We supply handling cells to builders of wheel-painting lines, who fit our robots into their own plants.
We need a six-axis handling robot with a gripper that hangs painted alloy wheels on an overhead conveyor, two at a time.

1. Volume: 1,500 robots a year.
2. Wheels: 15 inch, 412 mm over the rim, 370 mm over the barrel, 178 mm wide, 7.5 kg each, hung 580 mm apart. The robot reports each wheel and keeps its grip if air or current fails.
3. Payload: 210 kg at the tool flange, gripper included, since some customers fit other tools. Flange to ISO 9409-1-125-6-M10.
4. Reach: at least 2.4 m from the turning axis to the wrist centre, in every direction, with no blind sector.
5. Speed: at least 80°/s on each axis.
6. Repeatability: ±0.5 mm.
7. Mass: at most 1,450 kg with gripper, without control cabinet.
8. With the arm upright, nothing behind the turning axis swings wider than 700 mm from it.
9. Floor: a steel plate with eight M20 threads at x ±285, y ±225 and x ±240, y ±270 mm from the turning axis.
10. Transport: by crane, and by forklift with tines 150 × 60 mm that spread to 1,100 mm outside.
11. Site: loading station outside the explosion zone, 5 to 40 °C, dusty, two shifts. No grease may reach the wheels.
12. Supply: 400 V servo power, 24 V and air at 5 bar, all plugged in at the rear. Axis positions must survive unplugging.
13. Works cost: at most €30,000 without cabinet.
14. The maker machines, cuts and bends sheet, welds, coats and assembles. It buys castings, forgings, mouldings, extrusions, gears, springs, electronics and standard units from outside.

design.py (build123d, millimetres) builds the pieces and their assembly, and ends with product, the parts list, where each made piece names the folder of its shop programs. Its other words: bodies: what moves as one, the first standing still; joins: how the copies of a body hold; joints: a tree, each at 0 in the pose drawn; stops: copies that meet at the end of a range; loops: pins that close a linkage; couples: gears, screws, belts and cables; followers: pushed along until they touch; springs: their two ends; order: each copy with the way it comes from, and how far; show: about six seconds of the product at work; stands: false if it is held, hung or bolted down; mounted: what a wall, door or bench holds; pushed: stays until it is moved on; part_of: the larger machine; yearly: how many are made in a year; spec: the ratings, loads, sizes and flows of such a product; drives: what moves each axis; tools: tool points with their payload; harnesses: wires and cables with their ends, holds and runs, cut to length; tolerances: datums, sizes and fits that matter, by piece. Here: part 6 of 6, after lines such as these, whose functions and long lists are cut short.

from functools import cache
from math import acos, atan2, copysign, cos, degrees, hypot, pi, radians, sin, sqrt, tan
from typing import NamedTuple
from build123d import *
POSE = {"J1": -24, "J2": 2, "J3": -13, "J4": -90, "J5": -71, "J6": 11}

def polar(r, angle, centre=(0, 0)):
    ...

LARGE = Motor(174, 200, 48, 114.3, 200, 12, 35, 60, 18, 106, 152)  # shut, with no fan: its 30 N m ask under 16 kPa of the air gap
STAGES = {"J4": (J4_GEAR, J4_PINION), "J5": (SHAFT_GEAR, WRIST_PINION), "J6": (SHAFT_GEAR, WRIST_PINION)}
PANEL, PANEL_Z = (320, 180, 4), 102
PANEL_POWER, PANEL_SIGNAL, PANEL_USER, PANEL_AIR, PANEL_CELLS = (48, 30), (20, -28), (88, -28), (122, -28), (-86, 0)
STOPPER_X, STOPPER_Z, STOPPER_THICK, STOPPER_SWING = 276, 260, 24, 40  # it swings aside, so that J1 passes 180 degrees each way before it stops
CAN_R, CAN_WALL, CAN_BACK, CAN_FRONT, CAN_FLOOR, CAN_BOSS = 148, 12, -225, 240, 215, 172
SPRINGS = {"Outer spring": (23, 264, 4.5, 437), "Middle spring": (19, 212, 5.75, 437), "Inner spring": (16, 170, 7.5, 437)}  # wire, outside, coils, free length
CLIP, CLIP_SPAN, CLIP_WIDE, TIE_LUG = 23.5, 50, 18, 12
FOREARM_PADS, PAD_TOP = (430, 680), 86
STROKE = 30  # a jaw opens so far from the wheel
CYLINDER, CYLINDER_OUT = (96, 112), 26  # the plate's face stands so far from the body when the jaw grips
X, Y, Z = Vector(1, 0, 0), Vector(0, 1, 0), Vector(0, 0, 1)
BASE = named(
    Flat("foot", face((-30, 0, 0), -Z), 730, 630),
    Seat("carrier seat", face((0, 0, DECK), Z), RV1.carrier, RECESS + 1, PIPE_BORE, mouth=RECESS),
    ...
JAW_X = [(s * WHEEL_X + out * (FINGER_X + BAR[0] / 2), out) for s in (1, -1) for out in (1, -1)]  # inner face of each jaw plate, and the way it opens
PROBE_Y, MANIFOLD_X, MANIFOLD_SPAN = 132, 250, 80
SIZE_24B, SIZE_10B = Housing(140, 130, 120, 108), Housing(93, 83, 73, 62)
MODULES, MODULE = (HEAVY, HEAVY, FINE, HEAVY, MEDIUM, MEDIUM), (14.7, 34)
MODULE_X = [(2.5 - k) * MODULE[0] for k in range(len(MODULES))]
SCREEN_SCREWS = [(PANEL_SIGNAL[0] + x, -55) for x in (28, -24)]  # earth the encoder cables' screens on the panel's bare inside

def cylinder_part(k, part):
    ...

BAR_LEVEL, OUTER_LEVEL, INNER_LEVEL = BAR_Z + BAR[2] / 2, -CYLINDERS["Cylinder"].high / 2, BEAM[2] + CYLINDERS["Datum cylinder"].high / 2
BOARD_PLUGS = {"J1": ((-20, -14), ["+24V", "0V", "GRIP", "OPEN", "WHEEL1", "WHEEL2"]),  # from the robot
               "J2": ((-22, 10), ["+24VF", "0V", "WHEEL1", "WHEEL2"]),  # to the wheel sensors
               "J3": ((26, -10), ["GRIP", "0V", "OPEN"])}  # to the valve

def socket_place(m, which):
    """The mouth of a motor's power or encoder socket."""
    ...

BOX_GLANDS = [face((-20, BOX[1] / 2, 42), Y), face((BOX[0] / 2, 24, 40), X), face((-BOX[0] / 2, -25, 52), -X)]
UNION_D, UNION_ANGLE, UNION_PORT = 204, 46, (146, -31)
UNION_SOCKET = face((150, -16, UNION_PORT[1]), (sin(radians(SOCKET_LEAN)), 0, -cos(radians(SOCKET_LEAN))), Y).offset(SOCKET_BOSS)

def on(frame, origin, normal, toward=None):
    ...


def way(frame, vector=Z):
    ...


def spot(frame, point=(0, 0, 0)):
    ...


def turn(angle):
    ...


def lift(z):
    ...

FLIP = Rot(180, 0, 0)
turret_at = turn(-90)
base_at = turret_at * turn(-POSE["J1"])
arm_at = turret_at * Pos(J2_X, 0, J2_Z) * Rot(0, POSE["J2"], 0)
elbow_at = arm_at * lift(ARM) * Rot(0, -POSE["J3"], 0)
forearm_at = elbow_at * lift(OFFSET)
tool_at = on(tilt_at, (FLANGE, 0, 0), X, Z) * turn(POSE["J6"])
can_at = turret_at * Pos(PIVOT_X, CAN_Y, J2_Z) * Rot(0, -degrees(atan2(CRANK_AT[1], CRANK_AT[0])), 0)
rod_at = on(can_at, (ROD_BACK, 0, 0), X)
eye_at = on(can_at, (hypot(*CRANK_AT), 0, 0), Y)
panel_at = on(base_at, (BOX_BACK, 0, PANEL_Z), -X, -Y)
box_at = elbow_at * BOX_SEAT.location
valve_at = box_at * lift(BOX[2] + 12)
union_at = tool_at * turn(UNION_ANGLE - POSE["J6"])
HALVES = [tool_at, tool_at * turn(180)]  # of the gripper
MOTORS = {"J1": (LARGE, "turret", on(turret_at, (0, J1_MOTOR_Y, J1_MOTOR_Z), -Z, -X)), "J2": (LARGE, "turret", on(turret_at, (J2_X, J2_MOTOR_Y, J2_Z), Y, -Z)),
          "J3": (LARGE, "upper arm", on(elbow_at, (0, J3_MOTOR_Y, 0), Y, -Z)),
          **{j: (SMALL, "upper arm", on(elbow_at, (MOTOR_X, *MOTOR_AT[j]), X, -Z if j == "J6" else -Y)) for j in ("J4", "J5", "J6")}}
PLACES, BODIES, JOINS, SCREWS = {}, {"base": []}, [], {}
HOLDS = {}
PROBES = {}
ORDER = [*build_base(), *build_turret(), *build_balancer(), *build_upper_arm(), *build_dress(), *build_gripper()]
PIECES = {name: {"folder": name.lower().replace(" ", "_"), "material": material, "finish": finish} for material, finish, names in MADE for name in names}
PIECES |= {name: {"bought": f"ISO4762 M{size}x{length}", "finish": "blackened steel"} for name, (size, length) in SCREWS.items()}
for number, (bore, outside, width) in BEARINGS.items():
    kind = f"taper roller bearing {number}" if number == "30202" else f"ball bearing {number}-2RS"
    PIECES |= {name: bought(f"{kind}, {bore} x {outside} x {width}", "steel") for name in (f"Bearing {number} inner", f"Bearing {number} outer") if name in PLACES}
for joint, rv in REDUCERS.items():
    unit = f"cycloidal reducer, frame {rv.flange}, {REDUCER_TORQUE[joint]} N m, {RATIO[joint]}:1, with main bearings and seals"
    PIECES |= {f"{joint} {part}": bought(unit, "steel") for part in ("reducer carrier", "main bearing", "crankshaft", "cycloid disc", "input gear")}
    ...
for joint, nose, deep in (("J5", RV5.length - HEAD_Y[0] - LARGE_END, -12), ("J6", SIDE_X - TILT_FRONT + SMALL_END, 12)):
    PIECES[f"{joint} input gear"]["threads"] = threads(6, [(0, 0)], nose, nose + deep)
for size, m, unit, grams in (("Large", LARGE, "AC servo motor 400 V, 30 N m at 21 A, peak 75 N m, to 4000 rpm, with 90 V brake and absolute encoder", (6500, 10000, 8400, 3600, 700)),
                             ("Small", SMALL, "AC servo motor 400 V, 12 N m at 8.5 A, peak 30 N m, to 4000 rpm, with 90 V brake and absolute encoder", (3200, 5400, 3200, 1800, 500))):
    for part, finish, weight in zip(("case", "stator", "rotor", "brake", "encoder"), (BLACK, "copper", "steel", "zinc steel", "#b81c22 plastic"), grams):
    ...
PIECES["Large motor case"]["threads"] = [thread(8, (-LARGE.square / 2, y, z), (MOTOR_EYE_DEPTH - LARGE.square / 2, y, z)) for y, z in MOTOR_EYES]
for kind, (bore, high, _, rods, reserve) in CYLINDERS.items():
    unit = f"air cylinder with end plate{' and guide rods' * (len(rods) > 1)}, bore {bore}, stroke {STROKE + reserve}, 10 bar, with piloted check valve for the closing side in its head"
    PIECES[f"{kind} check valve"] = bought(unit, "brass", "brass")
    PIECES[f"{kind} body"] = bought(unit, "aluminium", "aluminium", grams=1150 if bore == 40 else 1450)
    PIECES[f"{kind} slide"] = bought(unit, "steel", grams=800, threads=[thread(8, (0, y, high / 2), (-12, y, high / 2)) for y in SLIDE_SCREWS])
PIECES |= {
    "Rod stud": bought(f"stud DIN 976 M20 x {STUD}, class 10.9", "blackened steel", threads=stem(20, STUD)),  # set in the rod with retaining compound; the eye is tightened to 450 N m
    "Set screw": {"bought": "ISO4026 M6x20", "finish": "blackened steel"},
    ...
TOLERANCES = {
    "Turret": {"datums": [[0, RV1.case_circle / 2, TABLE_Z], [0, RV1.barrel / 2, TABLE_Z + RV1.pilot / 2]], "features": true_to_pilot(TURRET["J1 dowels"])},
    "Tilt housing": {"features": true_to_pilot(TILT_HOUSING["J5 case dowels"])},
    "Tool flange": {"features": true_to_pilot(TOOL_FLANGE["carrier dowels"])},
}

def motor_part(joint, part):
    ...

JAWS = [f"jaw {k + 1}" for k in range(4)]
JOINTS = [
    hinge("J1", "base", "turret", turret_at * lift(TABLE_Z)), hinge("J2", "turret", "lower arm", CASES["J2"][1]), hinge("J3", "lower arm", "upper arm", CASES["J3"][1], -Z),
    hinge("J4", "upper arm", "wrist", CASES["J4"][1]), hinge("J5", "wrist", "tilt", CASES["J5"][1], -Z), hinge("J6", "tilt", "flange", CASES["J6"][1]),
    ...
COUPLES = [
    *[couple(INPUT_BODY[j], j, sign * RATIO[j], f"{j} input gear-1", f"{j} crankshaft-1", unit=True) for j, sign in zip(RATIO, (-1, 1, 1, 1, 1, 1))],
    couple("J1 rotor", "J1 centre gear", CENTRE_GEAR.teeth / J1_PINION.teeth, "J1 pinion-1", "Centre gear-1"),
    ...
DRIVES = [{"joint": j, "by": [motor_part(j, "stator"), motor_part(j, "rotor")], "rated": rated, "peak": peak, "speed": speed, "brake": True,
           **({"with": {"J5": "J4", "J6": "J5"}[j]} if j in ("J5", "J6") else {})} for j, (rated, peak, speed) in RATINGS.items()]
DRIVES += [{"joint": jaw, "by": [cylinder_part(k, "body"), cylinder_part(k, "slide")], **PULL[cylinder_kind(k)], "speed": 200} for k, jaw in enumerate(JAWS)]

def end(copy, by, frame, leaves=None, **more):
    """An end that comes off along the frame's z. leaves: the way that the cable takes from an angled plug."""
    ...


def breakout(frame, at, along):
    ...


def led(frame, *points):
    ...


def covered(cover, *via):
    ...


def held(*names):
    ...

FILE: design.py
def hose(start, to, d=8, colour="white"):
    return {"kind": f"PU hose {d}x{d - 2} {colour}", "colour": colour, "d": d, "from": start, "to": to}


def control_cable(start, to, nets, d, pins=None, size=0.25):
    colours = ("brown", "blue", "black", "white", "grey", "pink")
    return {"kind": f"{len(nets)}x{size} robot cable", "d": d, "from": start, "to": to,
            "cores": [[net, str(k + 1), str(pins[k] if pins else k + 1), colours[k], 0.5] for k, net in enumerate(nets)]}


def contacts(copy, at, points, **rating):
    """The back of a panel socket."""
    back, xs = panel_at * Pos(*at, PANEL[2] - 14), [x for x, _ in points]
    return end(copy, "lead", back * Pos((min(xs) + max(xs)) / 2, 0) * FLIP, pins={str(k): spot(back, (*p, 0)) for k, p in enumerate(points, 1)}, **rating)


def module_contacts(*modules):
    return [(MODULE_X[k] + x, y) for k in modules for x, y in MODULES[k]]


def power_contacts(*joints):
    """U, V, W and PE of each motor, and its brake's pair. Each large motor has a module to itself."""
    phases, brakes, axes = module_contacts(0, 1, 3, 4, 5), module_contacts(2), [list(MOTORS).index(joint) for joint in joints]
    return contacts("Power socket-1", PANEL_POWER, [p for k in axes for p in phases[4 * k:4 * k + 4] + brakes[2 * k:2 * k + 2]], mm2=6, amps=40)


def signal_contacts(*columns):
    return contacts("Panel socket-1", PANEL_SIGNAL, [(6 * column, 5 * row - 12.5) for column in columns for row in range(6)])


MOTOR_FEEDS = {"J1": (4, 16, 13), "J2": (6, 21, 15), "J3": (6, 18, 15), **{j: (1.5, 8.5, 11) for j in STAGES}}  # mm2, amps, across
ENCODER_CORES = [("+5V", "red", 0.3), ("0V", "blue", 0.3), ("RD", "white", 0.05), ("XRD", "green", 0.05), ("+6V", "pink", 0.01), ("0VB", "grey", 0.01), ("PE", "green-yellow", 0)]  # the last is the screen's drain wire


def motor_ends(joint, power_exit, encoder_exit):
    m, _, place = MOTORS[joint]
    large = {"mm2": 6, "amps": 30} if m is LARGE else {}
    return {f"{joint} {which}": end(motor_part(joint, part), plug, place * socket_place(m, which).location, leaves, keyed=f"label {joint}", **more)
            for which, part, plug, leaves, more in (("power", "case", "M23 6" if large else "M17 6", power_exit, large), ("encoder", "encoder", "M12 8", encoder_exit, {}))}


def net_of(joint, net):
    return net if net in ("PE", "0V", "+6V", "0VB") else f"{joint}_{net}"


def motor_cables(joint, first):
    """Torsion cables; over their loop in the base, J1 twists them 120 to 140 degrees a metre each way."""
    size, amps, d = MOTOR_FEEDS[joint]
    power = [("U", "black", amps), ("V", "brown", amps), ("W", "grey", amps), ("PE", "green-yellow", 0), ("BK+", "red 0.75 mm2", 0.4), ("BK-", "blue 0.75 mm2", 0.4)]
    return [{"kind": kind, "d": across, "from": start, "to": f"{joint} {which}",
             "cores": [[net_of(joint, net), str(first * len(cores) + k), str(k), colour, load] for k, (net, colour, load) in enumerate(cores, 1)]}
            for kind, across, start, which, cores in ((f"6x{size} torsion robot cable 600 V", d, "power", "power", power), ("7x0.34 screened twisted-pair torsion robot cable", 7.5, "strip", "encoder", ENCODER_CORES))]


def backup_ends(x, screw, terminals_at):
    """The encoder cables lose their jackets just behind the signal socket. Their drain wires share a ring on the panel, and their battery cores go to the battery box's terminals."""
    inward = copysign(1, PANEL_SIGNAL[0] - screw[0])
    return {"strip": {"by": "strip", **breakout(panel_at, (PANEL_SIGNAL[0] + x, PANEL_SIGNAL[1], -62), Z)},
            "screen": {"on": "Connector panel-1", "by": "ring M4", "at": spot(panel_at, (*screw, 0)), "out": way(panel_at, X * -inward), "row": way(panel_at, -Z)},
            "cells": port("Battery box-1", panel_at, (PANEL_CELLS[0], terminals_at, PANEL[2] - 50), -Z, "spring", pitch=3.5)}


def encoder_cores(*joints):
    return [[net_of(joint, net), f"strip.{len(ENCODER_CORES) * n + k + 1}", f"signal.{4 * n + k + 1}" if k < 4 else f"cells.{2 * n + k - 3}" if k < 6 else "screen", f"0.34 mm2 {colour}", load]
            for n, joint in enumerate(joints) for k, (net, colour, load) in enumerate(ENCODER_CORES)]


def j1_loop(*points):
    """A flat spiral on the tray, from (radius, angle, z); it winds and unwinds as the turret turns."""
    return led(base_at, *[(*polar(r, angle), z) for r, angle, z in points])


def tie(copy, frame, at, along):
    return {"tie": copy, **breakout(frame, at, along)}


def port(copy, frame, at, out, by="fitting", **more):
    return end(copy, by, on(frame, at, out), **more)


def behind(piece, k, depth, by, **more):
    """The inner end of a bulkhead fitting."""
    return end(f"{piece}-{k}", by, PLACES[piece][k - 1] * lift(-depth) * FLIP, **more)


def gland(k):
    """The gland grips the cable; a conduit ends at its mouth."""
    place = box_at * BOX_GLANDS[k - 1].location
    return {"gland": {"by": f"Cable gland-{k}", **breakout(place, (0, 0, 8), Z)}, "mouth": breakout(place, (0, 0, 27), Z)}


SLEEVE, DRESSED = "grey sleeve", "Elbow plate-1"
downward = way(elbow_at, -Z)
SHOULDER_HARNESS = {
    "name": "Shoulder", "after": DRESSED,
    "ends": {"power": power_contacts("J1", "J2"), "signal": signal_contacts(2, 3), **backup_ends(22, SCREEN_SCREWS[0], -16),
             **motor_ends("J1", way(turret_at, -Z), way(turret_at, -Y)), **motor_ends("J2", way(turret_at, -X), way(turret_at, -X))},
    "holds": {**held("base clip", "pipe clip", "pedestal"), "J1": breakout(turret_at, (-194, -184, 419), (-1, -4, 0)), "J2": breakout(turret_at, (170, -295, 480), (2, 0, 1))},
    "runs": [["power", 254, "base clip"], ["base clip", 170, "strip"], covered("twisted", "strip", 55, "signal"), ["strip", 85, "screen"], ["strip", 155, "cells"],
             covered("sleeve", "base clip", 1290, *j1_loop((125, 145, 60), (118, 85, 34), (115, 25, 32), (110, -35, 32), (97, -100, 34), (65, -165, 75), (32, -205, 140)),
                     *led(turret_at, (-8, -26, 220), (-4, -24, 380), (-55, -48, 455)), "pipe clip", 94, "J1"),
             ["J1", 315, *led(turret_at, (-190, -255, 450), (-140, -205, 490)), "J1 power"], ["J1", 485, *led(turret_at, (-205, -280, 480), (-130, -310, 650)), "J1 encoder"],
             covered("spiral", "J1", 260, *led(turret_at, (-150, -280, 420)), "pedestal", 182, "J2"), ["J2", 157, "J2 power"], ["J2", 190, "J2 encoder"]],
    "cables": [*motor_cables("J1", 0), *motor_cables("J2", 1)], "wires": encoder_cores("J1", "J2")}

ELBOW_LEADS = {"J3 power": 290, "J3 encoder": 205, "J4 power": 275, "J4 encoder": 345, "J5 power": 180, "J5 encoder": 280, "J6 power": 340, "J6 encoder": 465, "tool": 270, "user": 375}
ARM_HARNESS = {
    "name": "Arm", "after": DRESSED,
    "ends": {"power": power_contacts("J3", "J4", "J5", "J6"), "signal": signal_contacts(-3, -2, -1, 0), **backup_ends(-12, SCREEN_SCREWS[1], 16),
             "user in": behind("Tool socket", 1, 38, "solder", pitch=3),
             "air in": behind("Air fitting", 1, 14, "fitting"), "valve": port("Gripper valve-1", valve_at, (-5, 0, 12), -X, after="Gripper valve-1"),
             "tool": behind("Tool socket", 2, 38, "solder", pitch=2.5), "user": behind("Tool socket", 3, 38, "solder", pitch=3),
             **motor_ends("J3", way(elbow_at, -Y), way(elbow_at, X)), **motor_ends("J4", downward, downward), **motor_ends("J5", downward, downward), **motor_ends("J6", None, None)},
    "holds": {**held("base", "pipe", "turret", "lower", "upper", "elbow", "apron"), "motors": breakout(elbow_at, (120, -175, 60), -X)},
    "runs": [covered("ties", "power", 270, "base"), ["base", 195, "strip"], covered("twisted", "strip", 55, "signal"), ["strip", 85, "screen"], ["strip", 125, "cells"],
             ["air in", 310, "base"], ["user in", 270, "base"],
             covered(SLEEVE, "base", 1490, *j1_loop((180, 125, 50), (165, 70, 38), (155, 10, 38), (150, -50, 38), (135, -110, 38), (105, -170, 42), (60, -235, 100)),
                     *led(turret_at, (0, 20, 220), (10, 14, 380), (0, 70, 462)), "pipe", 245, *led(turret_at, (10, 250, 412)), "turret",
                     520, *led(turret_at, (270, 315, 600)), "lower", 800, *led(arm_at, (20, 328, 330), (60, 314, 470), (60, 334, 700), (20, 362, 850)), "upper",
                     680, *led(arm_at, (30, 450, 1060)), *led(elbow_at, (130, 490, 40), (250, 400, 160)), "elbow"),
             covered("sleeve", "elbow", 330, *led(elbow_at, (282, 135, 115)), "apron", 272, *led(elbow_at, (205, -128, 35)), "motors"),
             *[["motors", length, name] for name, length in ELBOW_LEADS.items()],
             ["motors", 600, *led(elbow_at, (70, -166, 110), (120, -160, 240), (172, -150, 330), (165, -90, 420), (150, -20, 476)), "valve"]],
    "cables": [*[c for k, j in enumerate(("J3", "J4", "J5", "J6")) for c in motor_cables(j, k)], hose("air in", "valve", colour="black"),
               control_cable("tool", "signal", BOARD_PLUGS["J1"][1], 8, range(17, 23)), control_cable("user", "user in", [f"USER{k + 1}" for k in range(6)], 12, size=1.5)],
    "wires": encoder_cores("J3", "J4", "J5", "J6")}

EARTH_LEAD = {
    "name": "Earth", "after": DRESSED,
    "ends": {"power": contacts("Power socket-1", PANEL_POWER, [(4 - SIZE_24B.insert / 2, 0)], mm2=6),
             "base": {"on": "Base-1", "by": "ring M6", "at": spot(base_at, BASE["earth screw"].plane.origin), "out": way(base_at, -Y), "row": way(base_at, -X)}},
    "runs": [["power", 210, "base"]],
    "wires": [["PE", "power.1", "base", "6 mm2 green-yellow", 0]]}


def plug(reference):
    return {"board": "Tool board-1", "ref": reference, "fitted_in_place": True}


def line(name, start, to, length, cable, points=(), after="@fingers 4"):
    """One hose or cable between two units."""
    return {"name": name, "after": after, "ends": {"from": start, "to": to}, "runs": [["from", length, *points, "to"]], "cables": [cable]}


BOXED, CONDUIT = "Cable gland-3", "conduit 16"
TOOL_SUPPLY = {
    "name": "Tool supply", "after": BOXED,
    "ends": {"robot": end("Tool socket-2", "M17 6", PLACES["Tool socket"][1] * lift(16), downward), "board": plug("J1")},
    "holds": {**held("web"), **gland(1)},
    "runs": [covered(CONDUIT, "robot", 760, *led(elbow_at, (225, -110, -150), (275, -162, -180), (305, -208, -115), (295, -160, -35), (255, -20, -5), (236, 90, 65)), "web",
                     440, *led(elbow_at, (215, 240, 190), (192, 250, 280), (198, 195, 385)), "mouth"), ["mouth", 19, "gland", 125, "board"]],
    "cables": [control_cable("robot", "board", BOARD_PLUGS["J1"][1], 6)]}

VALVE_LEAD = {
    "name": "Valve", "after": BOXED,
    "ends": {"board": plug("J3"), "valve": port("Gripper valve-1", valve_at, (-2, -44, 15), -X, "M8 3", after="Gripper valve-1")},
    "holds": {"gland": gland(3)["gland"]}, "runs": [["board", 125, "gland", 150, "valve"]], "cables": [control_cable("board", "valve", BOARD_PLUGS["J3"][1], 6)]}

WRIST_LOOP = [(830, 95, 75), (982, 165, -20), (1140, 185, -60), (1304, 190, -35), (1420, 90, 60)]
SENSOR_CONDUIT = {
    "name": "Sensor conduit", "after": BOXED,
    "ends": {"board": plug("J2"), "union": end("Union stator-1", "M12 4", union_at * UNION_SOCKET.location, after="Union stator-1")},
    "holds": {**gland(2), **held("forearm 1", "forearm 2")},
    "runs": [["board", 120, "gland", 19, "mouth"], covered(CONDUIT, "mouth", 178, "forearm 1", 250, "forearm 2", 1340, *led(forearm_at, *WRIST_LOOP), "union")],
    "cables": [control_cable("board", "union", BOARD_PLUGS["J2"][1], 6)]}

WAYS = {"grip": 1, "open": -1}
WRIST_HOSES = {
    "name": "Wrist hoses", "after": "Union stator-1",
    "ends": {**{f"valve {w}": port("Gripper valve-1", valve_at, (25, 9 * s, 12), X) for w, s in WAYS.items()},
             "union": port("Union stator-1", union_at, (UNION_PORT[0], 14, UNION_PORT[1]), -Z, row=way(union_at, Y), pitch=16)},
    "holds": {f"tie {k}": tie(HOLDS[f"forearm {k}"]["by"], forearm_at, (x, CLIP_SPAN / 2 + 6.5 + TIE_LUG, PAD_TOP + 10), X) for k, x in enumerate(FOREARM_PADS, 1)},
    "runs": [*[[f"valve {w}", 470 - 8 * s, *led(elbow_at, (295, 70, 478), (315, 190, 420), (335, 190, 345), (370, 85, 322)), "tie 1"] for w, s in WAYS.items()],
             covered("ties", "tie 1", 252, "tie 2", 1270, *led(forearm_at * Pos(0, 8, 22), *WRIST_LOOP), "union")],
    "cables": [hose(f"valve {w}", "union", 10) for w in WAYS]}


def gripper_lines():
    air, lead = hose("from", "to"), {"kind": "M8 flex sensor cable", "d": 4, "from": "from", "to": "to", "amps": 0.1}
    for k, (half, inner, probe) in enumerate(zip(HALVES, (2, 3), PROBES)):
        block, name, rim = f"Manifold-{k + 1}", f"Wheel {k + 1}", (UNION_D / 2 - 1, 0, -10)
        for w, s in WAYS.items():
            yield line(f"{name} {w}", port("Union rotor-1", half * turn(8 * s), rim, X), port(block, half, (MANIFOLD_X - 30, 14 * s - 15, -20), -X), 126, air)
            yield line(f"{name} outer {w}", port(block, half, (MANIFOLD_X + 30, 25 * s, -16), X),
                       port(f"Cylinder body-{k + 1}", half, (JAW_X[0][0] - CYLINDER_OUT - CYLINDER[0], 15 * s, -42), -X), 120, air)
            yield line(f"{name} inner {w}", port(block, half, (MANIFOLD_X + 15 * s, -50, -16), -Y), port(f"Datum cylinder body-{k + 1}", half, (295 + 18 * s, -CYLINDER[1] / 2, INNER_LEVEL), -Y),
                       200, air, led(half, (272 + 16 * s, -120, 18)), f"@cylinder {inner}")
        yield line(f"{name} signal", port("Union rotor-1", half * turn(24), rim, X, "mould"), port(block, half, (MANIFOLD_X - 30, 28, -16), -X, "M8 3"), 104, lead)
        yield line(f"{name} sensor", port(block, tool_at, (MANIFOLD_X * (1 - 2 * k), 50, -16), Y, "M8 3"),
                   port(f"{probe}-1", PROBES[probe], (-21, 9, -90), -X, "mould"), (285, 210)[k], lead)


HARNESSES = [SHOULDER_HARNESS, ARM_HARNESS, EARTH_LEAD, TOOL_SUPPLY, VALVE_LEAD, SENSOR_CONDUIT, WRIST_HOSES, *gripper_lines()]

product = {
    "name": "Six-axis handling robot, 210 kg, with twin wheel gripper",
    "yearly": 1500,
    "pieces": PIECES,
    "bodies": BODIES,
    "joins": JOINS,
    "tolerances": TOLERANCES,
    "joints": JOINTS,
    "couples": COUPLES,
    "loops": [{"between": ["balancer rod", "lower arm"], "at": spot(eye_at), "axis": way(eye_at)}],
    "stops": [*[{"joint": jaw, "at": 0, "between": [f"Roller-{2 * k + 1}", f"Wheel-{k // 2 + 1}"]} for k, jaw in enumerate(JAWS)],
              *[{"joint": jaw, "at": STROKE, "between": [cylinder_part(k, "slide"), cylinder_part(k, "body")]} for k, jaw in enumerate(JAWS)],
              *[{"joint": "J1 stopper", "at": side * STOPPER_SWING, "between": ["Swing stopper-1", "Turret-1"]} for side in (1, -1)]],
    "followers": [{"joint": "J1 stopper", "between": ["Swing stopper-1", "Stop post-1"], "pushed": True}],
    "springs": [{"copy": f"{name}-1", "from": ["balancer", spot(can_at, (CAN_FLOOR, 0, 0))], "to": ["balancer rod", spot(rod_at)]} for name in SPRINGS],
    "drives": DRIVES,
    "tools": [{"on": "Tool flange-1", "at": spot(tool_at), "payload_kg": 210}],
    "harnesses": HARNESSES,
    "order": ORDER,
    "show": [{"move": {"J2": -14, "J3": 6}, "seconds": 1},
             {"move": {"J1": 85, "J2": 22, "J3": 12, "J4": 93, "J5": 4, "J6": 102}, "seconds": 2},
             {"move": {"J2": 34, "J3": 14, "J5": 14}, "seconds": 0.8},
             {"move": {jaw: STROKE for jaw in JAWS}, "seconds": 0.4},
             {"move": {jaw: 0 for jaw in JAWS}, "seconds": 0.4},
             {"move": {"J1": 40, "J2": -10, "J3": 20, "J4": 45, "J5": 50, "J6": 50}, "seconds": 1.2},
             {"move": {j: 0 for j in POSE}, "seconds": 1.2}],
    "spec": {"grams": 1_240_000 + 27_000 + 22_000,  # the arm; gripper and fork pockets are estimates
             "mates": [["Tool flange-1", "PCD 125"]]},
    "stands": False,
    "mounted": ["Base-1"],
    "part_of": "robot cell with a steel floor plate",
}
